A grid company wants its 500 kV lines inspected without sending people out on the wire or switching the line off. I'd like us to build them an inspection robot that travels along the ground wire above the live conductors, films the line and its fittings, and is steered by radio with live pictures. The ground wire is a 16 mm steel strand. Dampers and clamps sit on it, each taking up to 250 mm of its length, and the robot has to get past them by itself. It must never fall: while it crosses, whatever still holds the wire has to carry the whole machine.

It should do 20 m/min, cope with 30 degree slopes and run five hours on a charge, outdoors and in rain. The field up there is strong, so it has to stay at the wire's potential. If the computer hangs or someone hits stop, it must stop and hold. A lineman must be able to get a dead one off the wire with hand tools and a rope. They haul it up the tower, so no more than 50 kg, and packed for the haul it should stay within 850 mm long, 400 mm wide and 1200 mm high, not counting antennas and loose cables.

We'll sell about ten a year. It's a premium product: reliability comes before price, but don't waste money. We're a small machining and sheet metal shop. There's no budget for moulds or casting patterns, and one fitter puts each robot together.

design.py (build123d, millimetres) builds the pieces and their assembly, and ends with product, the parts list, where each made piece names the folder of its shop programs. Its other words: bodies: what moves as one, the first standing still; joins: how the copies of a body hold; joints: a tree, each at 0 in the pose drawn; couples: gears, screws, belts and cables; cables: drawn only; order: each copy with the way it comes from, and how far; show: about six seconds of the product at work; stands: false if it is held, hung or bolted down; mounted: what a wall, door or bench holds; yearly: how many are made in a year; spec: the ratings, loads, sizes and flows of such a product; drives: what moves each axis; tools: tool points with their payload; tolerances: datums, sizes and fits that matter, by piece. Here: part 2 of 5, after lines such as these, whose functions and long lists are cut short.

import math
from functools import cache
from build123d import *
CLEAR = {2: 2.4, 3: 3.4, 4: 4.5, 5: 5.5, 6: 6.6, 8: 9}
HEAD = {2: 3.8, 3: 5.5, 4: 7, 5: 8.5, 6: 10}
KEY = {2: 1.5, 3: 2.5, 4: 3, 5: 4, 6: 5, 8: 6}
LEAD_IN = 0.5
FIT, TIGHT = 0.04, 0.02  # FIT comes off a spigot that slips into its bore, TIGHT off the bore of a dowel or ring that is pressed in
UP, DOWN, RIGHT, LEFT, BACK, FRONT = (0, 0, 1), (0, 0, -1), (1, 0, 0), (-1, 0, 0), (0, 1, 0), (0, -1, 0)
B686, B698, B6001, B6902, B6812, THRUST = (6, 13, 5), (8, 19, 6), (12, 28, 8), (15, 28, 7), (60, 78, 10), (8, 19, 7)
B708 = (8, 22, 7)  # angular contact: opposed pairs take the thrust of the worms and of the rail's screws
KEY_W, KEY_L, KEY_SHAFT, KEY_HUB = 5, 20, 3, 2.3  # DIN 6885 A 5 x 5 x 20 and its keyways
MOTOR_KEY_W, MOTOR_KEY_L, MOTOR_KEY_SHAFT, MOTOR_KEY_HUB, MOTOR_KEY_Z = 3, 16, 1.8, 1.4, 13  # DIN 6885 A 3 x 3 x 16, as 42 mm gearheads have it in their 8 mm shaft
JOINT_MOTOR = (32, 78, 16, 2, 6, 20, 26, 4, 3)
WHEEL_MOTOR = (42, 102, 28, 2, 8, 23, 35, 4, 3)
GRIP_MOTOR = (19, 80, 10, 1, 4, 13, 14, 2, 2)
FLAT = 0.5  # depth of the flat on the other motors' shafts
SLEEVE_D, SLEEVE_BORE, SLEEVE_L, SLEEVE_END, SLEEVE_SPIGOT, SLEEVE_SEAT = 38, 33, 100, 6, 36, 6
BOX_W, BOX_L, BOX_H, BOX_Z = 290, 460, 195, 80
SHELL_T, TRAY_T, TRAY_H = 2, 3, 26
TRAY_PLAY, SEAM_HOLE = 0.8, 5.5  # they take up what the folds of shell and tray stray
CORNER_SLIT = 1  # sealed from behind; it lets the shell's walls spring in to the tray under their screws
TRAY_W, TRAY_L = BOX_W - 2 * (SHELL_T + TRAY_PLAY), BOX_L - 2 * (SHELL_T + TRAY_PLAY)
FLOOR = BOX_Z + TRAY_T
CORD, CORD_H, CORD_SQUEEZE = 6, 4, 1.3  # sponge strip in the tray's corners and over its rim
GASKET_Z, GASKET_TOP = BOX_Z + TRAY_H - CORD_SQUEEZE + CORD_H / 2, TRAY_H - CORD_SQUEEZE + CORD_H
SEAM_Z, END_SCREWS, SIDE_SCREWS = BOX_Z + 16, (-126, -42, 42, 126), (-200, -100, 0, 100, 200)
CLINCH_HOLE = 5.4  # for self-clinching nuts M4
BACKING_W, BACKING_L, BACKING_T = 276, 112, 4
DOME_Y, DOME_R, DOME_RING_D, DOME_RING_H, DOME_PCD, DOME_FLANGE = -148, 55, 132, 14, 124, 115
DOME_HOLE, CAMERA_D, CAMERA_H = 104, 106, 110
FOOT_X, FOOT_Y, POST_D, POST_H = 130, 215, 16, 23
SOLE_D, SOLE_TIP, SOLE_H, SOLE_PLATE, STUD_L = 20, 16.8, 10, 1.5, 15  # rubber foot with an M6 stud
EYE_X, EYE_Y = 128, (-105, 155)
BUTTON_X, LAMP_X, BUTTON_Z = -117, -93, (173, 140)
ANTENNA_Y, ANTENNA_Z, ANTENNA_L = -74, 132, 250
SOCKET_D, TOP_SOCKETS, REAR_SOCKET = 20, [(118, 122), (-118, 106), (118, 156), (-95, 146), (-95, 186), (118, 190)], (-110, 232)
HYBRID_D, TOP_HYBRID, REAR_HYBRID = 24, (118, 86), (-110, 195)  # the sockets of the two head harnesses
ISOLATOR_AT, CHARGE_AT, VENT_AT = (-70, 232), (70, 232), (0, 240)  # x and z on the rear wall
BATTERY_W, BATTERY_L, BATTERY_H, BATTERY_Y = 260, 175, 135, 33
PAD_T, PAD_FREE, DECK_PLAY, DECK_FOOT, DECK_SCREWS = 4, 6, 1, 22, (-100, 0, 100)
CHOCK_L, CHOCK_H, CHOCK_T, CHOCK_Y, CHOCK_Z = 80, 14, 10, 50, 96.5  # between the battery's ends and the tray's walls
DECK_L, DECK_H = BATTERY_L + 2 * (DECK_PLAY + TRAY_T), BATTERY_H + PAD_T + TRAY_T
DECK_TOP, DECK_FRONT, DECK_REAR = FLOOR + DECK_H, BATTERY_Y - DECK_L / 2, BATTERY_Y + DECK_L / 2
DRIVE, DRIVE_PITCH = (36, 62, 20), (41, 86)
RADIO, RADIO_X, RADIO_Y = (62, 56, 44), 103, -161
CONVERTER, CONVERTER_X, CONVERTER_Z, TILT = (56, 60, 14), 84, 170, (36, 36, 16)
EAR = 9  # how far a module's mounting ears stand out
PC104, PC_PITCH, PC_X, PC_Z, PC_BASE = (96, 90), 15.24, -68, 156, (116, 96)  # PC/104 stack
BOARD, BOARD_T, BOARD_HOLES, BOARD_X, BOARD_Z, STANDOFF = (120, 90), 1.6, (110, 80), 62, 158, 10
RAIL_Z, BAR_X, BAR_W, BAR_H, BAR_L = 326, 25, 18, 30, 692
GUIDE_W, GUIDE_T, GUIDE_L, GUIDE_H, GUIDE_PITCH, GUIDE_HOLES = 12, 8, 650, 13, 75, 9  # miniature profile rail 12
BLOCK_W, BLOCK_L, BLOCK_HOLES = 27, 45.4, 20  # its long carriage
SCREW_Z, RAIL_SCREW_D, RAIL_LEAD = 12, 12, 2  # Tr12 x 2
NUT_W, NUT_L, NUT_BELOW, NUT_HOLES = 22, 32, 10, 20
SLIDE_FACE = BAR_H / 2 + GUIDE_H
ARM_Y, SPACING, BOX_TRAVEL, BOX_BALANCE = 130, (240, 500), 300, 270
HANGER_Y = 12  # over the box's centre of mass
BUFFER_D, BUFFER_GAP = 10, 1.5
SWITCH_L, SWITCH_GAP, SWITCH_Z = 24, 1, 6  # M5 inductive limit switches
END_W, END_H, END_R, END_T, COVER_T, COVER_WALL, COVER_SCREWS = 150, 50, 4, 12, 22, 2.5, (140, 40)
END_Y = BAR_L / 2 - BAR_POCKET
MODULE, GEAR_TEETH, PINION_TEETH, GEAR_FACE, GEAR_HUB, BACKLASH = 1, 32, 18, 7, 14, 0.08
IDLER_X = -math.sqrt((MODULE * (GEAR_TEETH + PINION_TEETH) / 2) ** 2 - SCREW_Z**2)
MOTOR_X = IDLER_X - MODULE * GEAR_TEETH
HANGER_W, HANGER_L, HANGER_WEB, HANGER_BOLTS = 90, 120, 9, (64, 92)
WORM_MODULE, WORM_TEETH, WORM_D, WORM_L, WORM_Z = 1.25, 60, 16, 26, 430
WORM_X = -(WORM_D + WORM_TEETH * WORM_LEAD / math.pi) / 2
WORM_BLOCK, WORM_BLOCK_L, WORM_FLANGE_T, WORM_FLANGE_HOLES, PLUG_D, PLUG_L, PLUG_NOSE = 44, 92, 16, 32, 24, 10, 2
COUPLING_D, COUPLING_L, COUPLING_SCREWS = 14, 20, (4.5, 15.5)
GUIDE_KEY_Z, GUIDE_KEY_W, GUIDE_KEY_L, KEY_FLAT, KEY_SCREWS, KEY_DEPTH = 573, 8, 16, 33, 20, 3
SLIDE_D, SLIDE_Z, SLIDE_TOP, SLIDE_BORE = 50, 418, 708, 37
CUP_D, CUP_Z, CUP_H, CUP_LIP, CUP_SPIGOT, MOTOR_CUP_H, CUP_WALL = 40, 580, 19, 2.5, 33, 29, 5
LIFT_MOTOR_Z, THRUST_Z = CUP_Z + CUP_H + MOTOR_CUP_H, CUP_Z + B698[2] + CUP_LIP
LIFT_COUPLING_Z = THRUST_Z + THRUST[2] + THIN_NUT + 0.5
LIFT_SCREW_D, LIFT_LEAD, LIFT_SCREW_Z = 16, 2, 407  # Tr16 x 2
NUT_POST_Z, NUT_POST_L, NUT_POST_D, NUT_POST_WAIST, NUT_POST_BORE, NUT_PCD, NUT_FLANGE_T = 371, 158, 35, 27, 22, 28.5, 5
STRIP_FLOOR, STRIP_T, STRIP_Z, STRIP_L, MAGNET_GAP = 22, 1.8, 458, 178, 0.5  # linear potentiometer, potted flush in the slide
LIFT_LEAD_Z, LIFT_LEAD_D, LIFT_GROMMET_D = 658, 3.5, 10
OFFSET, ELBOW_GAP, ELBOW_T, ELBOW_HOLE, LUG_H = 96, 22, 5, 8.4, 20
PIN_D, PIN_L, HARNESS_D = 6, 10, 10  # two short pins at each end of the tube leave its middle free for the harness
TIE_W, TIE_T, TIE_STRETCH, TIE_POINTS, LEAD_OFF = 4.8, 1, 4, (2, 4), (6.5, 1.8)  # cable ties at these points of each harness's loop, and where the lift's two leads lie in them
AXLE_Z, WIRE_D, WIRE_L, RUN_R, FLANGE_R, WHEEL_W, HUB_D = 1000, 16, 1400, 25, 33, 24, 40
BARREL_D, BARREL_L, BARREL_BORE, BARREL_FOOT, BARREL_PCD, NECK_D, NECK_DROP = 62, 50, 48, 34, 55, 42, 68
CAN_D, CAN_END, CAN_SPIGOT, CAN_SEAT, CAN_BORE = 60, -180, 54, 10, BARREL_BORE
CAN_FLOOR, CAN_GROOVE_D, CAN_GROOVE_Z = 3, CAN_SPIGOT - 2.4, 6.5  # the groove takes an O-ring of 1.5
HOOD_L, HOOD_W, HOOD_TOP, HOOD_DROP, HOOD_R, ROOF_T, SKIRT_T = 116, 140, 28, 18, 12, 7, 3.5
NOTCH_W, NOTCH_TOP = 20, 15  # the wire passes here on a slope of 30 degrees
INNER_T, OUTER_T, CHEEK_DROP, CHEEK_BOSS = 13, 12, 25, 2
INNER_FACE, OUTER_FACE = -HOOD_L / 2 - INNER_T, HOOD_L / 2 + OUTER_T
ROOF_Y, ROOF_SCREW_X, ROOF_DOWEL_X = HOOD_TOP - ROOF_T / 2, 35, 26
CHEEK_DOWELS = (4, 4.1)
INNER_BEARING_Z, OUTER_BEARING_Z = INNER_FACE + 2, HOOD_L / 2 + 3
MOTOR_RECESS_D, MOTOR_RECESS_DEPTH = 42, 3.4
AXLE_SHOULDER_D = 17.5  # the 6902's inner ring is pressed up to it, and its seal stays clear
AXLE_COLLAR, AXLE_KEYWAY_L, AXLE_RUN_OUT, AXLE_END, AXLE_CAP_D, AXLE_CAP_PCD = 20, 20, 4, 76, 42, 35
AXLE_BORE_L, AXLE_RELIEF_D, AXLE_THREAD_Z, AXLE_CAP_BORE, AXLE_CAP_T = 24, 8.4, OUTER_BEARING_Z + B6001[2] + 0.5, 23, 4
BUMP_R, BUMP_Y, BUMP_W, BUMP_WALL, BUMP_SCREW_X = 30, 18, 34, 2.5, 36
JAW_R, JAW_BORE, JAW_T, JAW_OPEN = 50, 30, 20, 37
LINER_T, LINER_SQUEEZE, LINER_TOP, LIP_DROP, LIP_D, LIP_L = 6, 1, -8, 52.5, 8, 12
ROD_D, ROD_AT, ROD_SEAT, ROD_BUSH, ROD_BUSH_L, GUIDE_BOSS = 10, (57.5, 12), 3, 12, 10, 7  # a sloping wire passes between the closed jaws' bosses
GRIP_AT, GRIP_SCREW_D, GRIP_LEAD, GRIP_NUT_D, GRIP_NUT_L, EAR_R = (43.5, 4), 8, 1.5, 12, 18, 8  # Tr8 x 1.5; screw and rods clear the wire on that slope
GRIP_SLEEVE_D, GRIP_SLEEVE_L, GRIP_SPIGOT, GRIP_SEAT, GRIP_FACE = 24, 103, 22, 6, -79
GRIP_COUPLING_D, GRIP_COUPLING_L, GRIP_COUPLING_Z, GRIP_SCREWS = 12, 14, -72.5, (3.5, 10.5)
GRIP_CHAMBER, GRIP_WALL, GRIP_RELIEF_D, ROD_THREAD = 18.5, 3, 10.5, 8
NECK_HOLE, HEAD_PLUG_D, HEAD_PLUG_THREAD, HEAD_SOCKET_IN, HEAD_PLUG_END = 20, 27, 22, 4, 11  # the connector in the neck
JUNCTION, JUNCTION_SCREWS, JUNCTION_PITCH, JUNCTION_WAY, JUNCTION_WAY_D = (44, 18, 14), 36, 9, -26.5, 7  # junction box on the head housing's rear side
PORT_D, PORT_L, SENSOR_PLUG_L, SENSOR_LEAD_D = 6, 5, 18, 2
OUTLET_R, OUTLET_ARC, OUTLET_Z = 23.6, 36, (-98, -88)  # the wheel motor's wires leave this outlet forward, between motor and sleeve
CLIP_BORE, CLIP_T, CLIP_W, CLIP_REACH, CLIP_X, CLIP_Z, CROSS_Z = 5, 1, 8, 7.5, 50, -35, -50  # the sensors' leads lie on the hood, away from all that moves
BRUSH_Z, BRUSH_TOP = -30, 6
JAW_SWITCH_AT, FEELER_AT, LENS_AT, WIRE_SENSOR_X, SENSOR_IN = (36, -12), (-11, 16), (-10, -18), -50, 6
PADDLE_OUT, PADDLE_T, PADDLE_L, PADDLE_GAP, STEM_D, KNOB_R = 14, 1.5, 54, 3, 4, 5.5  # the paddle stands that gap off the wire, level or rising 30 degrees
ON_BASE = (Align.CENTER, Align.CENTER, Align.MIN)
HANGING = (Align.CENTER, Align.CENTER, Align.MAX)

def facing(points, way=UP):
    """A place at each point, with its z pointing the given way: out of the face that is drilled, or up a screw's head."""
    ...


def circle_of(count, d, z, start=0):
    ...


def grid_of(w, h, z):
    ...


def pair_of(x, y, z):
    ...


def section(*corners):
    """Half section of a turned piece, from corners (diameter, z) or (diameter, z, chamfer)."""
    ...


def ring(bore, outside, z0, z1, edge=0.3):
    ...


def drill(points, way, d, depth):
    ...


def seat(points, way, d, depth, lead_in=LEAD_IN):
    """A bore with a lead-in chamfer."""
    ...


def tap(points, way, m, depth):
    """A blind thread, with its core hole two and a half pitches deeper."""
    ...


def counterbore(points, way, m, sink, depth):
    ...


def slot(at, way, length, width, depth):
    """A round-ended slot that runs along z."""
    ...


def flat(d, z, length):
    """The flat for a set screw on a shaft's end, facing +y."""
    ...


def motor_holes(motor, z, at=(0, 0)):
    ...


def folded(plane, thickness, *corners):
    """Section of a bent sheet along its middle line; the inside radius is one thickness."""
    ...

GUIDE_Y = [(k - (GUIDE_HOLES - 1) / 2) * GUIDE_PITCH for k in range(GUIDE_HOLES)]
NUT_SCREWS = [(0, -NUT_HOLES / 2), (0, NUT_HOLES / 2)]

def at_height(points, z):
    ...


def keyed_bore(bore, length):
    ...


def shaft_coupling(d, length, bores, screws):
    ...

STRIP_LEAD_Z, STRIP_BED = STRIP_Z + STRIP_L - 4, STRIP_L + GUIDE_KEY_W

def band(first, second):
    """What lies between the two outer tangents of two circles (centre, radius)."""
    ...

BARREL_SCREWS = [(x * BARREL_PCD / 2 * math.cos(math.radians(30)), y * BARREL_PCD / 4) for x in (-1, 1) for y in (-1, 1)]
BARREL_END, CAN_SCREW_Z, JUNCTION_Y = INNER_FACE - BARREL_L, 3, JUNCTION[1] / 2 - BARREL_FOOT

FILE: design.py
def make_wheel_motor_sleeve():
    """z = 0 is the shoulder that bears on the head housing."""
    end, spigot, low, high = CAN_END - BARREL_END, CAN_SPIGOT - FIT, CAN_GROOVE_Z - 1, CAN_GROOVE_Z + 1
    with BuildPart() as sleeve:
        revolve(section((0, end), (CAN_D, end, 1.5), (CAN_D, 0), (spigot, 0), (spigot, low), (CAN_GROOVE_D, low), (CAN_GROOVE_D, high), (spigot, high), (spigot, CAN_SEAT - 0.5, LEAD_IN),
                        (CAN_BORE, CAN_SEAT - 0.5), (CAN_BORE, end + CAN_FLOOR), (0, end + CAN_FLOOR)), Axis.Z)
    return sleeve.part


def cheek_outline():
    half = HOOD_W / 2
    with BuildSketch() as outline:
        Polygon((-half, HOOD_TOP), (-half, -HOOD_DROP), (10 - half, -CHEEK_DROP), (half - 10, -CHEEK_DROP), (half, -HOOD_DROP), (half, HOOD_TOP), align=None)
        fillet(outline.vertices().group_by(Axis.Y)[-1], HOOD_R)
    return outline.sketch


def cheek_joints(z, way, thickness):
    """Holes for the hood and the two rods, from the face that meets the hood."""
    drill(pair_of(ROOF_SCREW_X, ROOF_Y, z) + pair_of(*ROD_AT, z), way, CLEAR[4], thickness)
    for dowel, d in zip(pair_of(ROOF_DOWEL_X, ROOF_Y, z), CHEEK_DOWELS):
        drill([dowel], way, d, thickness)
    seat(pair_of(*ROD_AT, z), way, ROD_D, ROD_SEAT, 0.3)


@cache
def make_inner_cheek_front():
    """z = 0 is the face toward the head housing."""
    grip_x, grip_y = GRIP_AT
    with BuildPart() as cheek:
        extrude(cheek_outline(), INNER_T, UP)
        revolve(section((0, -CHEEK_BOSS), (BARREL_BORE - FIT, -CHEEK_BOSS, LEAD_IN), (BARREL_BORE - FIT, 0), (0, 0)), Axis.Z)
        drill([(0, 0, INNER_T)], UP, MOTOR_RECESS_D, MOTOR_RECESS_DEPTH)
        seat([(0, 0, -CHEEK_BOSS)], DOWN, B6902[1], CHEEK_BOSS + INNER_T)
        seat([(0, 0, INNER_T - MOTOR_RECESS_DEPTH)], UP, B6902[1], B6902[2])
        drill(motor_holes(WHEEL_MOTOR, INNER_T), UP, CLEAR[3], INNER_T + CHEEK_BOSS)
        counterbore(at_height(BARREL_SCREWS, INNER_T), UP, 4, 4.4, INNER_T)
        cheek_joints(INNER_T, UP, INNER_T)
        seat([(grip_x, grip_y, 0)], DOWN, GRIP_SPIGOT, GRIP_SEAT)
        drill([(grip_x, grip_y, INNER_T)], UP, GRIP_COUPLING_D + 2, INNER_T)
        drill([(grip_x, HOOD_TOP, GRIP_SEAT / 2 + 0.5)], BACK, 4, HOOD_TOP - grip_y)
        drill([(grip_x, -CHEEK_DROP, GRIP_COUPLING_Z + GRIP_SCREWS[1] - INNER_FACE)], FRONT, 3.5, CHEEK_DROP + grip_y)
        drill([(*JAW_SWITCH_AT, INNER_T)], UP, 5, INNER_T)  # M5 x 0.5
    return cheek.part


def make_inner_cheek_rear():
    with BuildPart() as cheek:
        add(make_inner_cheek_front())
        mirror(about=Plane.YZ, mode=Mode.REPLACE)
    return cheek.part


@cache
def make_outer_cheek_front():
    """z = 0 is the face toward the hood."""
    with BuildPart() as cheek:
        extrude(cheek_outline(), OUTER_T, UP)
        seat([(0, 0, OUTER_T)], UP, B6001[1], OUTER_FACE - OUTER_BEARING_Z)
        drill([(0, 0, OUTER_T)], UP, B6001[1] - 4, OUTER_T)
        tap(circle_of(4, AXLE_CAP_PCD, OUTER_T, 45), UP, 3, 7)
        cheek_joints(0, DOWN, OUTER_T)
        seat([(*GRIP_AT, 0)], DOWN, B686[1], B686[2], 0.3)
        drill([(*GRIP_AT, 0)], DOWN, GRIP_RELIEF_D, OUTER_T)
    return cheek.part


def make_outer_cheek_rear():
    with BuildPart() as cheek:
        add(make_outer_cheek_front())
        mirror(about=Plane.YZ, mode=Mode.REPLACE)
    return cheek.part


ON_ROOF = lambda x, z, way=RIGHT: Plane((x, HOOD_TOP, z), way, BACK).location
CLIPS = [ON_ROOF(-CLIP_X, CLIP_Z), ON_ROOF(CLIP_X, CLIP_Z, LEFT), ON_ROOF(0, CROSS_Z, UP)]  # x points from the loop to the screw


def make_hood():
    half = HOOD_W / 2
    with BuildPart() as hood:
        with BuildSketch() as channel:
            with Locations((0, HOOD_TOP)):
                Rectangle(HOOD_W, HOOD_TOP + HOOD_DROP, align=(Align.CENTER, Align.MAX))
            fillet(channel.vertices().group_by(Axis.Y)[-1], HOOD_R)
            with Locations((0, HOOD_TOP - ROOF_T)):
                Rectangle(HOOD_W - 2 * SKIRT_T, HOOD_W, align=(Align.CENTER, Align.MAX), mode=Mode.SUBTRACT)
        extrude(amount=HOOD_L / 2, both=True)
        with BuildSketch(Plane.XZ):
            RectangleRounded(2 * BUMP_R - 1, BUMP_W - 2 * BUMP_WALL + 1, 3.5)
        extrude(amount=-HOOD_TOP, mode=Mode.SUBTRACT)
        with Locations((0, NOTCH_TOP, 0)):
            Box(HOOD_W, HOOD_W, NOTCH_W, align=(Align.CENTER, Align.MAX, Align.CENTER), mode=Mode.SUBTRACT)
        drill(pair_of(BUMP_SCREW_X, HOOD_TOP, 0) + [(clip * Pos(CLIP_REACH, 0, 0)).position for clip in CLIPS], BACK, 3, ROOF_T)
        for side in (-1, 1):
            tap(pair_of(ROOF_SCREW_X, ROOF_Y, side * HOOD_L / 2), (0, 0, side), 4, 9.5)
            drill(pair_of(ROOF_DOWEL_X, ROOF_Y, side * HOOD_L / 2), (0, 0, side), 4 - TIGHT, 9.5)
        drill([(half, *FEELER_AT)], RIGHT, 8.2, HOOD_W)
        drill([(-half, *LENS_AT)], LEFT, 12, SKIRT_T)  # M12 x 0.5 for the arm camera
        drill([(WIRE_SENSOR_X, HOOD_TOP, 0)], BACK, 4, ROOF_T)
        drill([(0, HOOD_TOP, BRUSH_Z)], BACK, 8, ROOF_T)  # M8 x 1 for the earthing brush
    return hood.part


def make_feeler_paddle():
    """Keyed on the feeler's stem by its flat."""
    with BuildPart() as paddle:
        with BuildSketch():
            RectangleRounded(2 * (FEELER_AT[1] - WIRE_D / 2 - PADDLE_GAP), PADDLE_L, 3)
        extrude(amount=PADDLE_T)
        with BuildSketch():
            Circle(STEM_D / 2 + 0.1)
            with Locations((0, STEM_D / 2 - FLAT + 0.05)):
                Rectangle(2 * STEM_D, STEM_D, align=(Align.CENTER, Align.MIN), mode=Mode.SUBTRACT)
        extrude(amount=PADDLE_T, mode=Mode.SUBTRACT)
    return paddle.part


def make_wheel_cover():
    """y = 0 bears on the hood."""
    centre = (0, BUMP_Y - HOOD_TOP)
    with BuildPart() as cover:
        with BuildSketch():
            with Locations(centre):
                Circle(BUMP_R)
        extrude(amount=BUMP_W / 2, both=True)
        fillet(cover.edges().filter_by(GeomType.CIRCLE), 4)
        with BuildSketch(Plane.XZ):
            RectangleRounded(2 * BUMP_SCREW_X + 10, BUMP_W + 4, 6)
        extrude(amount=-BUMP_WALL)
        with Locations(centre):
            Cylinder(BUMP_R - BUMP_WALL, BUMP_W - 2 * BUMP_WALL, mode=Mode.SUBTRACT)
        split(bisect_by=Plane.ZX)
        drill(pair_of(BUMP_SCREW_X, BUMP_WALL, 0), BACK, CLEAR[3], BUMP_WALL)
    return cover.part


def make_axle():
    start, shoulder, half, thread = INNER_BEARING_Z, INNER_BEARING_Z + B6902[2], WHEEL_W / 2, AXLE_THREAD_Z
    with BuildPart() as axle:
        revolve(section((0, start), (B6902[0], start, LEAD_IN), (B6902[0], shoulder), (AXLE_SHOULDER_D, shoulder), (AXLE_SHOULDER_D, shoulder + 0.5), (AXLE_COLLAR - 1, shoulder + 0.5),
                        (AXLE_COLLAR - 1, -half), (B6902[0] - 0.02, -half), (B6902[0] - 0.02, half),
                        (B6902[0] - 0.1, half + 0.5), (B6902[0] - 0.1, OUTER_BEARING_Z - 0.5, LEAD_IN), (B6001[0], OUTER_BEARING_Z - 0.5), (B6001[0], thread - 2.5, 0.4), (AXLE_RELIEF_D, thread - 2.5), (AXLE_RELIEF_D, thread), (10, thread), (10, AXLE_END, 0.7), (0, AXLE_END)), Axis.Z)
        seat([(0, 0, start)], DOWN, WHEEL_MOTOR[4], AXLE_BORE_L)
        slot((B6902[0] / 2, 0, 0), RIGHT, KEY_L, KEY_W, KEY_SHAFT)
        with Locations((0, 0, start)):
            Box(WHEEL_MOTOR[4] / 2 + MOTOR_KEY_HUB, MOTOR_KEY_W, AXLE_KEYWAY_L, align=(Align.MIN, Align.CENTER, Align.MIN), mode=Mode.SUBTRACT)
        drill([(AXLE_COLLAR / 2, 0, start + AXLE_KEYWAY_L)], RIGHT, AXLE_RUN_OUT, AXLE_COLLAR / 2)  # the motor's keyway runs out in this hole
    return axle.part


def make_wheel_hub():
    with BuildPart() as hub:
        revolve(ring(B6902[0], HUB_D - 0.1, 0, WHEEL_W, LEAD_IN), Axis.Z)
        keyed_bore(B6902[0], WHEEL_W)
    return hub.part


GROOVE_R = WIRE_D / 2 + 0.5  # takes the 16 mm ground wire


def make_tyre():
    with BuildPart() as tyre:
        with BuildSketch(Plane.XZ):
            with Locations((HUB_D / 2, 0)):
                Rectangle(FLANGE_R - HUB_D / 2, WHEEL_W, align=(Align.MIN, Align.CENTER))
            with Locations((RUN_R + GROOVE_R, 0)):
                Circle(GROOVE_R, mode=Mode.SUBTRACT)
                flank = [(-GROOVE_R * math.sin(math.radians(30)), GROOVE_R * math.cos(math.radians(30))), (0, GROOVE_R / math.cos(math.radians(30)))]
                Polygon(*flank, *[(x, -y) for x, y in flank[::-1]], align=None, mode=Mode.SUBTRACT)
        revolve(axis=Axis.Z)
    return tyre.part


def make_axle_spacer():
    with BuildPart() as spacer:
        revolve(ring(B6902[0] + 0.1, AXLE_COLLAR - 1, 0, OUTER_BEARING_Z - WHEEL_W / 2), Axis.Z)
    return spacer.part


def make_axle_cap():
    spigot, top = OUTER_BEARING_Z + B6001[2] - OUTER_FACE, AXLE_END + 3 - OUTER_FACE
    with BuildPart() as cap:
        revolve(section((AXLE_CAP_BORE, spigot), (B6001[1] - FIT, spigot, 0.3), (B6001[1] - FIT, 0.1), (AXLE_CAP_D, 0.1), (AXLE_CAP_D, AXLE_CAP_T, 0.3), (28, AXLE_CAP_T), (28, top, 1), (0, top), (0, top - 2),
                        (AXLE_CAP_BORE, top - 2)), Axis.Z)
        drill(circle_of(4, AXLE_CAP_PCD, AXLE_CAP_T, 45), UP, CLEAR[3], AXLE_CAP_T)
    return cap.part


@cache
def make_jaw():
    """z = 0 is the face toward the wire. Either side takes the nut, so one piece serves all four places.

    The rod beside the nut guides the jaw in two bushes, one at each end of the long boss; a single bush on the far rod only stops it turning.
    """
    with BuildPart() as jaw:
        with BuildSketch() as outline:
            Circle(JAW_R)
            Circle(JAW_BORE, mode=Mode.SUBTRACT)
            Rectangle(3 * JAW_R, JAW_R, align=(Align.CENTER, Align.MIN), mode=Mode.SUBTRACT)
            for side in (-1, 1):
                horn, ear = ((side * (JAW_R + JAW_BORE) / 2, 0), (JAW_R - JAW_BORE) / 2), ((side * ROD_AT[0], ROD_AT[1]), EAR_R)
                for centre, r in (horn, ear):
                    with Locations(centre):
                        Circle(r)
                add(band(horn, ear))
            with Locations((0, -LIP_DROP)):
                Circle(LIP_D / 2 + 1)
            fillet([v for v in outline.vertices() if -JAW_R + 0.01 < v.Y < -0.1 and abs(math.hypot(v.X, v.Y) - JAW_R) < 0.01], 6)
        extrude(amount=JAW_T)
        with Locations((0, -LIP_DROP, 0)):  # the lip closes under the wire
            Cylinder(LIP_D / 2, LIP_L, align=HANGING)
        with Locations(*pair_of(*ROD_AT, 0)):
            Cylinder(EAR_R, GUIDE_BOSS, align=HANGING)
        seat(pair_of(*ROD_AT, JAW_T), UP, ROD_BUSH, JAW_T, 0.3)
        seat(pair_of(*ROD_AT, -GUIDE_BOSS), DOWN, ROD_BUSH, GUIDE_BOSS, 0.3)
        seat(pair_of(*GRIP_AT, JAW_T), UP, GRIP_NUT_D, GRIP_NUT_L, 0.3)  # the nut pushes on this seat's floor
        drill(pair_of(*GRIP_AT, JAW_T), UP, GRIP_SCREW_D + 1, JAW_T)
    return jaw.part


def make_jaw_liner():
    with BuildPart() as liner:
        with BuildSketch():
            Circle(JAW_R - 0.5)
            Circle(FLANGE_R + 1, mode=Mode.SUBTRACT)
            with Locations((0, LINER_TOP)):
                Rectangle(3 * JAW_R, 2 * JAW_R, align=(Align.CENTER, Align.MIN), mode=Mode.SUBTRACT)
            with Locations((0, -LIP_DROP)):
                Circle(LIP_D / 2 + 0.5, mode=Mode.SUBTRACT)
        extrude(amount=-LINER_T)
    return liner.part


ROD_L = HOOD_L + 2 * ROD_SEAT


def make_jaw_rod():
    with BuildPart() as rod:
        revolve(section((0, -ROD_L / 2), (ROD_D, -ROD_L / 2, LEAD_IN), (ROD_D, ROD_L / 2, LEAD_IN), (0, ROD_L / 2)), Axis.Z)
        for side in (-1, 1):
            tap([(0, 0, side * ROD_L / 2)], (0, 0, side), 4, ROD_THREAD)
    return rod.part


GRIP_REAR = INNER_FACE + GRIP_SEAT - GRIP_SLEEVE_L - GRIP_FACE


def make_grip_motor_sleeve():
    """z = 0 is the face on which the motor seats."""
    shoulder, bore = INNER_FACE - GRIP_FACE, GRIP_MOTOR[0] + 0.1
    top = shoulder + GRIP_SEAT - 0.3
    with BuildPart() as sleeve:
        revolve(section((bore, GRIP_REAR), (GRIP_SLEEVE_D, GRIP_REAR, LEAD_IN), (GRIP_SLEEVE_D, shoulder), (GRIP_SPIGOT - FIT, shoulder), (GRIP_SPIGOT - FIT, top, LEAD_IN), (GRIP_CHAMBER, top),
                        (GRIP_CHAMBER, GRIP_WALL), (GRIP_MOTOR[2] + 0.1, GRIP_WALL), (GRIP_MOTOR[2] + 0.1, 0), (bore, 0)), Axis.Z)
        drill(motor_holes(GRIP_MOTOR, GRIP_WALL), UP, CLEAR[2], GRIP_WALL)
        drill([(0, -GRIP_SLEEVE_D / 2, GRIP_COUPLING_Z + GRIP_SCREWS[0] - GRIP_FACE)], FRONT, 3.5, 5)
    return sleeve.part


def make_grip_coupling():
    return shaft_coupling(GRIP_COUPLING_D, GRIP_COUPLING_L, (GRIP_MOTOR[4], B686[0]), GRIP_SCREWS)


# ---------------------------------------------------------------- electrical box

SEAM = [([(x, side * BOX_L / 2, SEAM_Z) for x in END_SCREWS], (0, side, 0)) for side in (-1, 1)] + [([(side * BOX_W / 2, y, SEAM_Z) for y in SIDE_SCREWS], (side, 0, 0)) for side in (-1, 1)]
FEET = grid_of(2 * FOOT_X, 2 * FOOT_Y, BOX_Z)
EYES = [(x, y, BOX_Z) for x in (-EYE_X, EYE_X) for y in EYE_Y]
ROOF_BOLTS = [(x, y + HANGER_Y) for x, y, _ in grid_of(*HANGER_BOLTS, 0)]
DOME_SCREWS = [(x, y + DOME_Y) for x, y, _ in circle_of(4, DOME_PCD, 0, 45)]
DECK_BOLTS = [(x, y) for x in DECK_SCREWS for y in (DECK_FRONT - DECK_FOOT + 7, DECK_REAR + DECK_FOOT - 7)]
on_rear_wall = lambda at: (at[0], BOX_L / 2, at[1])
below = lambda points, z: [(p[0], p[1], p[2] - z) for p in points]

# Modules: where each stands. Each but the computer and the power board has an ear at both ends of its y.
DRIVES = [Pos((i - 2) * DRIVE_PITCH[0], BATTERY_Y + j * DRIVE_PITCH[1] / 2, DECK_TOP) for j in (-1, 1) for i in range(5)]
RADIOS = [Pos(side * RADIO_X, RADIO_Y, FLOOR) for side in (-1, 1)]
CONVERTERS = [Pos(side * CONVERTER_X, DECK_FRONT, CONVERTER_Z) * Rot(90, 0, 0) for side in (-1, 1)]
TILT_AT = Pos(0, DECK_FRONT, CONVERTER_Z) * Rot(90, 0, 0)
PC_AT = Pos(PC_X, DECK_REAR, PC_Z) * Rot(90, 180, 0)
BOARD_AT = Pos(BOARD_X, DECK_REAR, BOARD_Z) * Rot(90, 180, 0)


def ears(places, size, z=0):
    return [place * Pos(0, side * (size[1] + EAR) / 2, z) for place in places for side in (-1, 1)]


def spots(places):
    return [tuple(place.position) for place in places]


def make_box_shell():
    """z = 0 is the rim. The end walls lap over the edges of the side walls."""
    t, w, l, h = SHELL_T, (BOX_W - SHELL_T) / 2, (BOX_L - SHELL_T) / 2, BOX_H - SHELL_T / 2
    with BuildPart() as shell:
        extrude(folded(Plane.XZ, t, (-w, 0), (-w, h), (w, h), (w, 0)), BOX_L / 2 - 2 * t, both=True)
        extrude(folded(Plane.YZ, t, (-l, 0), (-l, h), (l, h), (l, 0)), BOX_W / 2 - 2 * t, both=True)
        with Locations((0, -l, 0), (0, l, 0)):
            Box(BOX_W, t, BOX_H - 3 * t, align=ON_BASE)
        with Locations((-w, 0, 0), (w, 0, 0)):
            Box(t, BOX_L - 2 * (t + CORNER_SLIT), BOX_H - 3 * t, align=ON_BASE)
        for points, way in SEAM:
            drill(below(points, BOX_Z), way, SEAM_HOLE, t)
        drill(at_height(ROOF_BOLTS, BOX_H), UP, CLEAR[6], t)
        drill(at_height(TOP_SOCKETS, BOX_H), UP, SOCKET_D + 0.3, t)
        drill([(*TOP_HYBRID, BOX_H)], UP, HYBRID_D + 0.3, t)
        for x, d in ((BUTTON_X, 22.3), (LAMP_X, 8.2)):
            drill([(x, -BOX_L / 2, z - BOX_Z) for z in BUTTON_Z], FRONT, d, t)
        drill([(BOX_W / 2, ANTENNA_Y, ANTENNA_Z - BOX_Z)], RIGHT, 12.3, BOX_W)
        for at, d in ((ISOLATOR_AT, 22.3), (CHARGE_AT, SOCKET_D + 0.3), (REAR_SOCKET, SOCKET_D + 0.3), (REAR_HYBRID, HYBRID_D + 0.3), (VENT_AT, 12.3)):
            drill(below([on_rear_wall(at)], BOX_Z), BACK, d, t)
    return shell.part


def make_box_tray():
    t, w, l = TRAY_T, (TRAY_W - TRAY_T) / 2, (TRAY_L - TRAY_T) / 2
    with BuildPart() as tray:
        extrude(folded(Plane.XZ, t, (-w, TRAY_H), (-w, t / 2), (w, t / 2), (w, TRAY_H)), TRAY_L / 2 - 2 * t, both=True)
        extrude(folded(Plane.YZ, t, (-l, TRAY_H), (-l, t / 2), (l, t / 2), (l, TRAY_H)), TRAY_W / 2 - 2 * t, both=True)
        for points, way in SEAM:
            drill(below(points, BOX_Z), way, CLINCH_HOLE, SHELL_T + 2 * t)
        drill([(0, DOME_Y, t)], UP, DOME_HOLE, t)
        for points, d in ((DOME_SCREWS, CLEAR[3]), (DECK_BOLTS, CLEAR[4]), (EYES, CLEAR[5]), (FEET, CLEAR[6]), (spots(ears(RADIOS, RADIO)), 3)):
            drill(at_height(points, t), UP, d, t)
    return tray.part


def make_deck():
    """Clamps the battery and carries the drives, the converters, the computer and the power board; z = 0 stands on the tray."""
    t, leg, toe = TRAY_T, (DECK_L - TRAY_T) / 2, DECK_L / 2 + DECK_FOOT
    own = lambda points: [(p[0], p[1] - BATTERY_Y, p[2] - FLOOR) for p in points]
    with BuildPart() as deck:
        extrude(folded(Plane.YZ, t, (-toe, t / 2), (-leg, t / 2), (-leg, DECK_H - t / 2), (leg, DECK_H - t / 2), (leg, t / 2), (toe, t / 2)), BATTERY_W / 2, both=True)
        drill(own(at_height(DECK_BOLTS, FLOOR + t)), UP, CLINCH_HOLE, t)
        drill(own(spots(ears(DRIVES, DRIVE))), UP, 3, t)
        drill(own(spots(ears(CONVERTERS, CONVERTER) + ears([TILT_AT], TILT))), FRONT, 3, t)
        drill(own(spots([PC_AT * Pos(p) for p in grid_of(PC_BASE[0] - 8, PC_BASE[1] - 16, 0)] + [BOARD_AT * Pos(p) for p in grid_of(*BOARD_HOLES, 0)])), BACK, 3, t)
    return deck.part


def make_backing_plate():
    with BuildPart() as plate:
        with BuildSketch():
            RectangleRounded(BACKING_W, BACKING_L, 10)
            with GridLocations(170, 1, 2, 1):
                RectangleRounded(60, BACKING_L - 70, 10, mode=Mode.SUBTRACT)
        extrude(amount=BACKING_T)
        drill(grid_of(*HANGER_BOLTS, BACKING_T), UP, CLEAR[6], BACKING_T)
    return plate.part


def make_battery_pad():
    """Drawn as it lies before the deck squeezes it."""
    with BuildPart() as pad:
        with BuildSketch():
            RectangleRounded(BATTERY_W - 20, 40, 5)
        extrude(amount=PAD_FREE)
    return pad.part


def make_battery_chock():
    """Drawn as it lies before the battery squeezes it against the tray's wall."""
    with BuildPart() as chock:
        with BuildSketch():
            RectangleRounded(CHOCK_L, CHOCK_H, 3)
        extrude(amount=CHOCK_T)
    return chock.part


def make_dome_ring():
    with BuildPart() as bezel:
        revolve(section((2 * DOME_R + 0.6, -DOME_RING_H, LEAD_IN), (DOME_RING_D, -DOME_RING_H, 0.8), (DOME_RING_D, 0), (DOME_FLANGE + 0.8, 0), (DOME_FLANGE + 0.8, -2), (2 * DOME_R + 0.6, -2)), Axis.Z)
        counterbore(circle_of(4, DOME_PCD, -DOME_RING_H, 45), DOWN, 3, 3.2, DOME_RING_H)
    return bezel.part


def make_foot_post():
    with BuildPart() as post:
        revolve(section((6, -POST_H), (POST_D, -POST_H, LEAD_IN), (POST_D, 0, LEAD_IN), (6, 0)), Axis.Z)
    return post.part


def make_power_board():
    with BuildPart() as board:
        with BuildSketch():
            Rectangle(*BOARD)
        extrude(amount=BOARD_T)
        drill(grid_of(*BOARD_HOLES, BOARD_T), UP, 3.2, BOARD_T)
    return board.part


# ---------------------------------------------------------------- bought parts

def hexagon(across_flats, z):
    with BuildSketch(Plane.XY.offset(z)) as sketch:
        RegularPolygon(across_flats / 2, 6, major_radius=False)
    return sketch.sketch


@cache
def make_cap_screw(m, length):
    with BuildPart() as screw:
        revolve(section((0, -length), (m, -length, 0.12 * m), (m, 0), (HEAD[m], 0), (HEAD[m], m, 0.1 * m), (0, m)), Axis.Z)
        extrude(hexagon(KEY[m], m), 0.55 * m, DOWN, mode=Mode.SUBTRACT)
    return screw.part


@cache
def make_button_screw(m, length):
    head, high, key = {3: (5.7, 1.65, 2), 4: (7.6, 2.2, 2.5), 8: (14, 4.4, 5)}[m]
    with BuildPart() as screw:
        revolve(section((0, -length), (m, -length, 0.12 * m), (m, 0), (head, 0), (head, 0.15 * high), (0.9 * head, 0.45 * high), (0.68 * head, 0.8 * high), (0.44 * head, high), (0, high)), Axis.Z)
        extrude(hexagon(key, high), 0.6 * high, DOWN, mode=Mode.SUBTRACT)
    return screw.part


@cache
def make_countersunk_screw(m, length):
    with BuildPart() as screw:
        revolve(section((0, -length), (m, -length, 0.1 * m), (m, -0.62 * m), (2.24 * m, 0), (0, 0)), Axis.Z)
        extrude(hexagon({3: 2, 4: 2.5}[m], 0), 0.44 * m, DOWN, mode=Mode.SUBTRACT)
    return screw.part


@cache
def make_set_screw(m, length):
    with BuildPart() as screw:
        revolve(section((0, -length), (m, -length, 0.12 * m), (m, 0), (0, 0)), Axis.Z)
        extrude(hexagon(m / 2, 0), 0.39 * length, DOWN, mode=Mode.SUBTRACT)
    return screw.part


@cache
def make_nut(m, across_flats, height):
    with BuildPart() as nut:
        extrude(hexagon(across_flats, 0), height, UP)
        revolve(section((m, 0), (across_flats, 0), (1.2 * across_flats, 0.2 * height), (1.2 * across_flats, 0.8 * height), (across_flats, height), (m, height)), Axis.Z, mode=Mode.INTERSECT)
    return nut.part


@cache
def make_clinch_nut():
    with BuildPart() as nut:
        revolve(section((4, -0.9), (CLINCH_HOLE, -0.9), (CLINCH_HOLE, 0), (7.9, 0), (7.9, 2), (4, 2)), Axis.Z)
    return nut.part


@cache
def make_bush(bore, outside, length, edge=0.3):
    with BuildPart() as bush:
        revolve(ring(bore, outside, 0, length, edge), Axis.Z)
    return bush.part


def make_dowel(d, length):
    with BuildPart() as pin:
        revolve(section((0, 0), (d, 0, 0.1 * d), (d, length, 0.1 * d), (0, length)), Axis.Z)
    return pin.part


@cache
def make_spring_pin(length):
    with BuildPart() as pin:
        revolve(section((PIN_D - 2.4, -length), (PIN_D, -length, 0.6), (PIN_D, 0, 0.6), (PIN_D - 2.4, 0)), Axis.Z)
        Box(0.7, PIN_D, length, align=(Align.CENTER, Align.MAX, Align.MAX), mode=Mode.SUBTRACT)
    return pin.part


def make_key(width=KEY_W, length=KEY_L):
    with BuildPart() as key:
        with BuildSketch():
            SlotOverall(length, width)
        extrude(amount=width)
    return key.part


@cache
def make_inner_ring(bearing):
    bore, outside, width = bearing
    return make_bush(bore, bore + 0.32 * (outside - bore), width, 0.2)


@cache
def make_outer_ring(bearing):
    """With its seals, which lie a little below the faces."""
    bore, outside, width = bearing
    lip, rim = bore + 0.32 * (outside - bore) + 0.1, bore + 0.76 * (outside - bore)
    with BuildPart() as race:
        revolve(section((lip, 0.4), (rim, 0.4), (rim, 0), (outside, 0, 0.2), (outside, width, 0.2), (rim, width), (rim, width - 0.4), (lip, width - 0.4)), Axis.Z)
    return race.part


def make_o_ring(bore, cord):
    with BuildPart() as seal:
        Torus((bore + cord) / 2, cord / 2)
    return seal.part


@cache
def make_motor(motor):
    """Gearhead, motor and encoder; the face lies at z = 0 and the shaft points up."""
    d, length, pilot, high, shaft = motor[:5]
    gear, encoder = 0.42 * length, 0.85 * length
    with BuildPart() as case:
        revolve(section((shaft + 0.1, high), (pilot, high, 0.3), (pilot, 0), (d, 0, 0.3), (d, -gear), (d - 1, -gear), (d - 1, -gear - 1), (d, -gear - 1), (d, -encoder), (d - 2, -encoder), (d - 2, -length, 1),
                        (0, -length), (0, -10.1), (shaft + 0.1, -10.1)), Axis.Z)
        drill(motor_holes(motor, 0), UP, motor[8], 6.5)
    return case.part


@cache
def make_motor_shaft(motor):
    """Its flat faces +y."""
    d, length = motor[4:6]
    with BuildPart() as shaft:
        revolve(section((0, -10), (d, -10), (d, length, 0.4), (0, length)), Axis.Z)
        flat(d, motor[3] + 1.5, length)
    return shaft.part

def make_wheel_motor():
    """Its wires leave at the rear, on the side toward -y."""
    with BuildPart() as case:
        add(make_motor(WHEEL_MOTOR))
        revolve(Rot(0, 0, -90 - OUTLET_ARC / 2) * ring(WHEEL_MOTOR[0] - 4, 2 * OUTLET_R, *OUTLET_Z), Axis.Z, OUTLET_ARC)
    return case.part


def make_wheel_motor_shaft():
    d, length = WHEEL_MOTOR[4:6]
    with BuildPart() as shaft:
        revolve(section((0, -10), (d, -10), (d, length, 0.4), (0, length)), Axis.Z)
        slot((d / 2, 0, MOTOR_KEY_Z), RIGHT, MOTOR_KEY_L, MOTOR_KEY_W, MOTOR_KEY_SHAFT)
    return shaft.part


def guide_section(play):
    w, n, h = GUIDE_W / 2 + play, GUIDE_W / 2 - 1 + play, GUIDE_T
    side = [(w, 0), (w, 0.45 * h), (n, 0.58 * h), (n, 0.68 * h), (w, 0.8 * h), (w, h + play)]
    with BuildSketch(Plane.XZ) as sketch:
        Polygon(*side, *[(-x, z) for x, z in side[::-1]], align=None)
    return sketch.sketch


@cache
def make_guide():
    """Screwed at every third hole of its 25 mm pitch; the others are plugged flush."""
    with BuildPart() as rail:
        extrude(guide_section(0), GUIDE_L / 2, both=True)
        counterbore([(0, y, GUIDE_T) for y in GUIDE_Y], UP, 3, 4.5, GUIDE_T)
    return rail.part


@cache
def make_guide_carriage():
    with BuildPart() as block:
        with Locations((0, 0, 3)):
            Box(BLOCK_W, BLOCK_L - 13, GUIDE_H - 3, align=ON_BASE)
            Box(BLOCK_W - 1, BLOCK_L, GUIDE_H - 3.5, align=ON_BASE)
        extrude(guide_section(0.05), BLOCK_L, both=True, mode=Mode.SUBTRACT)
        drill(grid_of(BLOCK_HOLES, BLOCK_HOLES, GUIDE_H), UP, 3, 3.8)
    return block.part


def make_rail_screw():
    """Lies along z, with the driven end up; both journals end in M8."""
    shoulder, end, d = END_Y + END_T - B708[2], END_Y + END_T, B708[0]
    with BuildPart() as screw:
        revolve(section((0, -end - 6), (d, -end - 6, 0.6), (d, 0.5 - shoulder), (RAIL_SCREW_D, 0.5 - shoulder, 0.4), (RAIL_SCREW_D, shoulder, 0.4), (d, shoulder), (d, end + 2 * GEAR_FACE + 4.5, 0.6), (0, end + 2 * GEAR_FACE + 4.5)), Axis.Z)
        flat(d, end + 1, GEAR_FACE - 2)
    return screw.part


def make_rail_nut():
    """Its mounting face looks up."""
    top = SLIDE_FACE - SCREW_Z
    with BuildPart() as nut:
        with Locations((0, 0, -NUT_BELOW)):
            Box(NUT_W, NUT_L, top + NUT_BELOW, align=ON_BASE)
        chamfer(nut.edges().filter_by(Axis.Y).group_by(Axis.Z)[0], 2)
        drill([(0, NUT_L / 2, 0)], BACK, RAIL_SCREW_D + 0.1, NUT_L)
        drill(at_height(NUT_SCREWS, top), UP, 4, 7.5)
    return nut.part


def make_lift_screw():
    """z = 0 is the shoulder under its bearing; the journal ends in M8."""
    low, top = LIFT_SCREW_Z - CUP_Z, LIFT_MOTOR_Z - JOINT_MOTOR[5] - 0.5 - CUP_Z
    with BuildPart() as screw:
        revolve(section((0, low), (LIFT_SCREW_D, low, 1.5), (LIFT_SCREW_D, -2), (11.5, -2), (11.5, 0), (B698[0], 0), (B698[0], top, LEAD_IN), (0, top)), Axis.Z)
        flat(B698[0], LIFT_COUPLING_Z + 1.5 - CUP_Z, COUPLING_L)
    return screw.part


def make_lift_nut():
    with BuildPart() as nut:
        revolve(section((LIFT_SCREW_D + 0.1, -14), (NUT_POST_BORE - 0.1, -14, LEAD_IN), (NUT_POST_BORE - 0.1, 0), (NUT_POST_D, 0), (NUT_POST_D, NUT_FLANGE_T, 0.3), (LIFT_SCREW_D + 0.1, NUT_FLANGE_T)), Axis.Z)
        drill(circle_of(4, NUT_PCD, NUT_FLANGE_T, 45), UP, CLEAR[3], NUT_FLANGE_T)
    return nut.part


def make_grip_screw():
    half, low = HOOD_L / 2, GRIP_COUPLING_Z + GRIP_COUPLING_L / 2 + 0.3
    with BuildPart() as screw:
        revolve(section((0, low), (B686[0], low, 0.4), (B686[0], -half), (GRIP_SCREW_D, -half, 0.4), (GRIP_SCREW_D, half, 0.4), (B686[0], half), (B686[0], half + B686[2], 0.4), (0, half + B686[2])), Axis.Z)
        flat(B686[0], low, -half - low - 1)
        extrude(hexagon(3, half + B686[2]), 3, DOWN, mode=Mode.SUBTRACT)
    return screw.part


@cache
def make_barrel(*corners):
    """A round part from its outline (diameter, z), solid to the axis."""
    with BuildPart() as part:
        revolve(section((0, corners[0][1]), *corners, (0, corners[-1][1])), Axis.Z)
    return part.part


def make_socket_plug(d, length, head=None):
    """A screw plug with a hexagon socket; a head stands above z = 0, and one without a head has a plain nose."""
    with BuildPart() as plug:
        add(make_barrel((d, -length, LEAD_IN), (d, 0), (head, 0), (head, 2), (head - 6, 3.5)) if head else make_barrel((d - 1.6, -length), (d - 1.6, PLUG_NOSE - length), (d, PLUG_NOSE - length, LEAD_IN), (d, 0)))
        extrude(hexagon(d / 2.5, 3.5 if head else 0), 3 if head else 6, DOWN, mode=Mode.SUBTRACT)
        if not head:
            drill([(0, 0, -length)], DOWN, d - 6, 1)
    return plug.part


@cache
def make_buffer():
    """A steel stop pin in a polyurethane sleeve; it is met from the side."""
    with BuildPart() as pin:
        add(make_barrel((6, -8, LEAD_IN), (6, 0), (BUFFER_D, 0), (BUFFER_D, 8, 1)))
        extrude(hexagon(4, 8), 3, DOWN, mode=Mode.SUBTRACT)
    return pin.part


@cache
def make_gland():
    with BuildPart() as gland:
        revolve(section((6.5, -6), (12, -6, 0.6), (12, 0), (11.5, 0), (11.5, 7), (15, 7), (15, 16), (11, 19), (6.5, 19)), Axis.Z)
        add(make_nut(10, 14, 4.6))
    return gland.part


def make_limit_switch():
    """An M5 x 0.5 inductive switch; z = 0 is its sensing face."""
    return make_barrel((5, 0, 0.3), (5, SWITCH_L - 3), (4, SWITCH_L - 3), (4, SWITCH_L))


def make_strip_potentiometer():
    with BuildPart() as strip:
        Box(STRIP_T, GUIDE_KEY_W - 1, STRIP_L, align=(Align.MAX, Align.CENTER, Align.MIN))
    return strip.part


def make_potting():
    """Fills the potentiometer's bed, and is dressed to the slide's round so that the wiper seals on it."""
    with BuildPart() as resin:
        with BuildSketch(Plane((-STRIP_FLOOR, 0, STRIP_L / 2), UP, LEFT)):
            SlotOverall(STRIP_BED, GUIDE_KEY_W)
        extrude(amount=SLIDE_D / 2 - STRIP_FLOOR)
        Cylinder((SLIDE_D - 0.1) / 2, 3 * STRIP_L, mode=Mode.INTERSECT)
        add(Pos(-STRIP_FLOOR, 0, 0) * make_strip_potentiometer(), mode=Mode.SUBTRACT)
    return resin.part


def make_twin_grommet():
    with BuildPart() as grommet:
        Cylinder((LIFT_GROMMET_D - 0.1) / 2, 5.2, align=ON_BASE)
        drill(pair_of(LIFT_LEAD_D / 2 + 0.2, 0, 0), DOWN, LIFT_LEAD_D, 5.2)
    return grommet.part


@cache
def make_feeler():
    """An M8 contact switch whose keyed stem trips it by push or tilt; z = 0 bears on the hood, and the lead leaves at the side."""
    seat_end = PADDLE_OUT + PADDLE_T - 0.2
    with BuildPart() as feeler:
        add(make_barrel((8, -SENSOR_IN - 1, LEAD_IN), (8, 0), (10.5, 0), (10.5, 8, LEAD_IN), (6, 8), (6, PADDLE_OUT), (STEM_D, PADDLE_OUT), (STEM_D, seat_end), (3, seat_end), (3, seat_end + 6, 0.3)))
        flat(STEM_D, PADDLE_OUT, PADDLE_T)
    return feeler.part


def make_feeler_knob():
    with BuildPart() as knob:
        with Locations((0, 0, KNOB_R - 1)):
            Sphere(KNOB_R)
        split(bisect_by=Plane.XY)
        drill([(0, 0, 0)], DOWN, 3, 7)
    return knob.part


def make_earthing_brush():
    """A sprung carbon in a threaded holder; z = 0 bears on the hood, and the carbon runs on the axle."""
    tip = (AXLE_COLLAR - 1) / 2 - HOOD_TOP
    return make_barrel((4, tip), (4, tip + 3), (8, tip + 3, LEAD_IN), (8, 0), (11, 0), (11, BRUSH_TOP, 1))


def make_lens_camera():
    with BuildPart() as camera:
        add(make_barrel((12, -SENSOR_IN, 0.3), (12, 0), (14, 0), (14, 9, 0.8)))
        seat([(0, 0, 9)], UP, 7, 1.5, 1)
    return camera.part


PORTS = [(i * JUNCTION_PITCH, j * JUNCTION_PITCH / 2, JUNCTION[2]) for i in (-1, 0, 1) for j in (-1, 1)]


def make_junction_box():
    with BuildPart() as case:
        with BuildSketch():
            RectangleRounded(*JUNCTION[:2], 3)
        extrude(amount=JUNCTION[2])
        with Locations(*PORTS):
            Cylinder(PORT_D / 2, PORT_L, align=ON_BASE)
        drill(pair_of(JUNCTION_SCREWS / 2, 0, 0), DOWN, CLEAR[3], JUNCTION[2])
    return case.part


def make_round_plug(thread, depth, *outline):
    """A plug whose ring screws on its socket."""
    with BuildPart() as plug:
        add(make_barrel(*outline))
        drill([(0, 0, outline[0][1])], DOWN, thread, depth)
    return plug.part


def make_sensor_plug():
    return make_round_plug(PORT_D, PORT_L - 1, (8, 1, 0.3), (8, 7), (6.5, 7), (6.5, 14), (4.5, SENSOR_PLUG_L))


def make_head_socket():
    """z = 0 bears on the floor of the tube's seat."""
    return make_barrel((NECK_HOLE - 0.1, -HEAD_SOCKET_IN, LEAD_IN), (NECK_HOLE - 0.1, 0), (HEAD_PLUG_D, 0), (HEAD_PLUG_D, 2), (HEAD_PLUG_THREAD, 2), (HEAD_PLUG_THREAD, 7, LEAD_IN))


def make_head_plug():
    return make_round_plug(HEAD_PLUG_THREAD, 4, (HEAD_PLUG_D, 3, LEAD_IN), (HEAD_PLUG_D, HEAD_PLUG_END, LEAD_IN))


def make_clip():
    """A P-clip; the leads run along y."""
    r = CLIP_BORE / 2 + CLIP_T
    with BuildPart() as clip:
        with BuildSketch(Plane.XZ):
            Rectangle(CLIP_REACH + CLIP_W / 2, 2 * CLIP_T, align=(Align.MIN, Align.MIN))
            with Locations((0, r)):
                Circle(r)
                Circle(CLIP_BORE / 2, mode=Mode.SUBTRACT)
        extrude(amount=CLIP_W / 2, both=True)
        drill([(CLIP_REACH, 0, 0)], DOWN, CLEAR[3], 2 * CLIP_T)
    return clip.part


@cache
def make_cable_tie():
    with BuildPart() as tie:
        with BuildSketch():
            for grow, mode in ((TIE_T, Mode.ADD), (-0.3, Mode.SUBTRACT)):  # pulled tight into the jackets
                with Locations((TIE_STRETCH / 2, 0)):
                    SlotCenterToCenter(TIE_STRETCH, HARNESS_D + 2 * grow, mode=mode)
            with Locations((TIE_STRETCH / 2, HARNESS_D / 2 + TIE_T / 2)):
                Rectangle(6, 5, align=(Align.CENTER, Align.MIN))
        extrude(amount=TIE_W / 2, both=True)
    return tie.part


@cache
def make_module(size):
    """A cased unit with two mounting ears, cooling ribs and a connector along one end of its top."""
    w, l, h = size
    with BuildPart() as module:
        with BuildSketch():
            RectangleRounded(w, l, 2)
        extrude(amount=h - 3)
        with BuildSketch():
            RectangleRounded(w - 12, l + 2 * EAR, 3)
        extrude(amount=2)
        with Locations((0, 3, h - 3)):
            with GridLocations(6, 1, int(w // 6) - 1, 1):
                Box(2, l - 22, 2, align=ON_BASE)
        with Locations((0, 6 - l / 2, h - 3)):
            Box(w - 10, 8, 3, align=ON_BASE)
        drill(spots(ears([Pos()], size, 2)), UP, CLEAR[3], 2)
    return module.part


def make_computer():
    """Supply, processor, CAN and input cards, stacked on a base plate."""
    with BuildPart() as stack:
        with BuildSketch():
            RectangleRounded(*PC_BASE, 3)
        extrude(amount=2)
        with GridLocations(PC104[0] - 10, PC104[1] - 10, 2, 2):
            Cylinder(2.5, 9 + 3 * PC_PITCH, align=ON_BASE)
        with Locations((0, 10 - PC104[1] / 2, 8)):
            Box(72, 10, 3 * PC_PITCH + 10, align=ON_BASE)
        for k in range(4):
            with Locations((0, 0, 8 + k * PC_PITCH)):
                Box(*PC104, 1.6, align=ON_BASE)
                with Locations((-18, 2, 1.6), (20, 4, 1.6)):
                    Box(28 - 2 * k, 28 - 2 * k, 6, align=ON_BASE)
                with Locations((0, PC104[1] / 2 - 6, 1.6)):
                    Box(64, 8, 8, align=ON_BASE)
        drill(grid_of(PC_BASE[0] - 8, PC_BASE[1] - 16, 2), UP, CLEAR[3], 2)
    return stack.part


def make_battery():
    with BuildPart() as pack:
        Box(BATTERY_W, BATTERY_L, BATTERY_H, align=ON_BASE)
        fillet(pack.edges(), 6)
        with Locations((BATTERY_W / 2, 40, BATTERY_H - 35)):
            Box(12, 26, 22)
    return pack.part


def make_standoff():
    with BuildPart() as post:
        extrude(hexagon(5.5, 0), STANDOFF, UP)
        Cylinder(1.5, TRAY_T, align=HANGING)
        drill([(0, 0, STANDOFF)], UP, 3, 6)
    return post.part


def make_dome_camera():
    """z = 0 rests on the tray; the pan and tilt head hangs in the bubble."""
    centre = DOME_R - FLOOR
    with BuildPart() as camera:
        add(make_barrel((56, centre), (56, -14), (DOME_HOLE - 1, -14, 1), (DOME_HOLE - 1, 0), (DOME_RING_D - 2, 0), (DOME_RING_D - 2, 7), (CAMERA_D, 7), (CAMERA_D, CAMERA_H, 8)))
        with Locations((0, 0, centre - 8)):
            Sphere(38)
            with Locations(*facing([(0, 0, 0)], (0, -1, -1))):
                Cylinder(16, 41, align=ON_BASE)
        drill(circle_of(4, DOME_PCD, 0, 45), DOWN, 3, 7)
    return camera.part


def make_dome_bubble():
    centre = DOME_R - BOX_Z
    with BuildPart() as bubble:
        with Locations((0, 0, centre)):
            Sphere(DOME_R, arc_size2=0, align=HANGING)
            Sphere(DOME_R - 2, arc_size2=0, align=HANGING, mode=Mode.SUBTRACT)
        revolve(section((2 * DOME_R - 4, centre), (2 * DOME_R, centre), (2 * DOME_R, -2), (DOME_FLANGE, -2), (DOME_FLANGE, 0), (2 * DOME_R - 4, 0)), Axis.Z)
    return bubble.part


def make_button():
    """For a 22 mm panel hole; z = 0 bears on the wall."""
    with BuildPart() as button:
        add(make_barrel((18, -34), (18, -14), (22, -14, LEAD_IN), (22, 0)))
        with BuildSketch():
            RectangleRounded(27, 24, 5)
        extrude(amount=9)
        fillet(button.faces().sort_by(Axis.Z)[-1].edges(), 2)
    return button.part


def make_lamp():
    return make_barrel((8, -14, 0.3), (8, 0), (10, 0), (10, 1.5), (6, 4))


def make_antenna():
    """A whip on its bulkhead connector; z = 0 bears on the wall."""
    return make_barrel((8, -12), (8, -8), (12, -8, LEAD_IN), (12, 0), (15, 0), (15, 3), (12, 3), (12, 40), (9, 46), (4, ANTENNA_L, 1))


def make_isolator():
    with BuildPart() as switch:
        add(make_barrel((20, -30), (20, -12), (22, -12, LEAD_IN), (22, 0), (32, 0), (32, 6, 1)))
        with Locations((0, 0, 6)):
            Box(7, 30, 10, align=ON_BASE)
    return switch.part


@cache
def make_harness_socket(d):
    """Keyed; z = 0 bears on the wall, and the plug's ring screws on the upper thread. The panel seal that it has in its flange is left undrawn"""
    with BuildPart() as socket:
        add(make_barrel((d - 4, -14), (d - 4, -9), (d, -9, LEAD_IN), (d, 0), (d + 5, 0), (d + 5, 2.5), (d, 2.5), (d, 12, LEAD_IN)))
        drill([(0, 0, 12)], UP, d - 4, 7)
        with Locations((0, d / 2 - 2, 5)):
            Box(2, 2, 7, align=ON_BASE)
    return socket.part


@cache
def make_harness_plug(d):
    return make_round_plug(d, 8, (d + 4, 4, LEAD_IN), (d + 4, 16, 1), (d - 1, 16), (d - 1, 30), (d - 7, 38))


def make_socket_cap():
    return make_round_plug(SOCKET_D, 8, (SOCKET_D + 4, 4, LEAD_IN), (SOCKET_D + 4, 15, 1))


def make_foot_stud():
    with BuildPart() as stud:
        add(make_barrel((SOLE_D - 2, -SOLE_PLATE), (SOLE_D - 2, 0), (6, 0), (6, STUD_L, 0.6)))
    return stud.part


def make_rubber_foot():
    with BuildPart() as foot:
        Cone(SOLE_TIP / 2, SOLE_D / 2, SOLE_H, align=HANGING)
        fillet(foot.edges().group_by(Axis.Z)[0], 0.06 * SOLE_D)
        drill([(0, 0, 0)], UP, SOLE_D - 2, SOLE_PLATE)
    return foot.part


def make_eye():
    with BuildPart() as eye:
        add(make_barrel((5, -10, LEAD_IN), (5, 0), (13, 0), (13, 2), (6, 5)))
        with Locations(Location((0, 0, 14), (90, 0, 0))):
            Torus(10.5, 2.5)
    return eye.part


def make_cord(*size):
    with BuildPart() as cord:
        Box(*size)
    return cord.part


def make_corner_seal():
    """Sealant behind an upright seam of the shell and in the bend relief at its top; the shell's outer corner stands on the z axis."""
    t, top = SHELL_T, BOX_H - 3 * SHELL_T
    with BuildPart() as seal:
        with BuildSketch(Plane.XY.offset(GASKET_TOP)):
            Polygon((t, t), (t + CORD, t), (t, t + CORD), align=None)
        extrude(amount=top - GASKET_TOP)
        with BuildSketch(Plane((2 * t, 2 * t, top), LEFT, BACK)):
            Rectangle(2 * t, t, align=(Align.MIN, Align.MIN))
            with Locations((0, t)):
                Circle(2 * t)
            Rectangle(2 * t, 3 * t, align=(Align.MIN, Align.MIN), mode=Mode.INTERSECT)
        revolve(axis=Axis((2 * t, 2 * t, 0), UP), revolution_arc=90)
    return seal.part


def make_ground_wire():
    """A length of the stranded steel wire, drawn smooth."""
    with BuildPart() as wire:
        Cylinder(WIRE_D / 2, WIRE_L, rotation=(90, 0, 0))
    return wire.part


# ---------------------------------------------------------------- where things stand

def spread(frames, *places):
    """Each place in each frame; a place is a location, a list of them, or a height along the frame's z."""
    each = [p for place in places or [Pos()] for p in (place if isinstance(place, list) else [place])]
    return [frame * (p if isinstance(p, Location) else Pos(0, 0, p)) for frame in frames for p in each]


def grub(z, tip, length, way=BACK):
    """A set screw across the z axis, with its point at the given radius."""
    return Plane(Vector(way) * (tip + length) + Vector(0, 0, z), z_dir=way).location


OVER, HALF_TURN = Rot(0, 180, 0), Rot(0, 0, 180)
RAIL, BOX, HANGER = Pos(0, 0, RAIL_Z), Pos(0, 0, BOX_Z), Pos(0, HANGER_Y, RAIL_Z - SLIDE_FACE)
BAR_FACES = [RAIL * Pos(x, 0, 0) * side * Pos(0, 0, BAR_H / 2) for x in (-BAR_X, BAR_X) for side in (Pos(), OVER)]

# The front end case drives the lower screw, for the box; the rear one the upper screw, for the arms.
ENDS = [RAIL * Pos(0, side * END_Y, 0) * Rot(-90 * side, 0, 0) for side in (-1, 1)]
RAIL_MOTORS = spread(ENDS, Pos(MOTOR_X, 0, 0))
MESH = math.degrees(math.atan2(-SCREW_Z, -IDLER_X))
PINION_ANGLE = MESH + 180 + MESH * GEAR_TEETH / PINION_TEETH
PINIONS = spread(ENDS, Pos(0, -SCREW_Z, END_T) * Rot(0, 0, PINION_ANGLE))
FAR_ENDS = spread(ENDS[::-1], Pos(0, SCREW_Z, END_T))

# The rear arm is the front arm turned half round.
ARMS = [Pos(0, -ARM_Y, 0), Pos(0, ARM_Y, 0) * HALF_TURN]
WORMS = spread(ARMS, Pos(WORM_X, 0, WORM_Z) * Rot(-90, 0, 0))
WORM_FLANGES = spread(WORMS, WORM_BLOCK_L / 2)
TURN_MOTOR_Z = WORM_BLOCK_L / 2 + WORM_FLANGE_T - SLEEVE_SEAT
SLEEVES = spread(RAIL_MOTORS, Pos(0, 0, SLEEVE_SEAT) * OVER) + spread(WORMS, TURN_MOTOR_Z)
TUBES = spread(ARMS, Pos(-OFFSET, 0, 0))
HEADS = spread(ARMS, Pos(0, 0, AXLE_Z) * Plane.YZ.location)
GRIPS = [head * Pos(side * GRIP_AT[0], GRIP_AT[1], 0) for head, side in zip(HEADS, (1, -1))]
JAW_SWITCHES = [head * Pos(side * JAW_SWITCH_AT[0], JAW_SWITCH_AT[1], -HOOD_L / 2) * OVER for head, side in zip(HEADS, (1, -1))]
JAW_SIDES = [Pos(0, 0, -JAW_OPEN) * OVER, Pos(0, 0, JAW_OPEN)]
JAWS, GRIP_NUTS = spread(HEADS, JAW_SIDES), spread(GRIPS, JAW_SIDES)
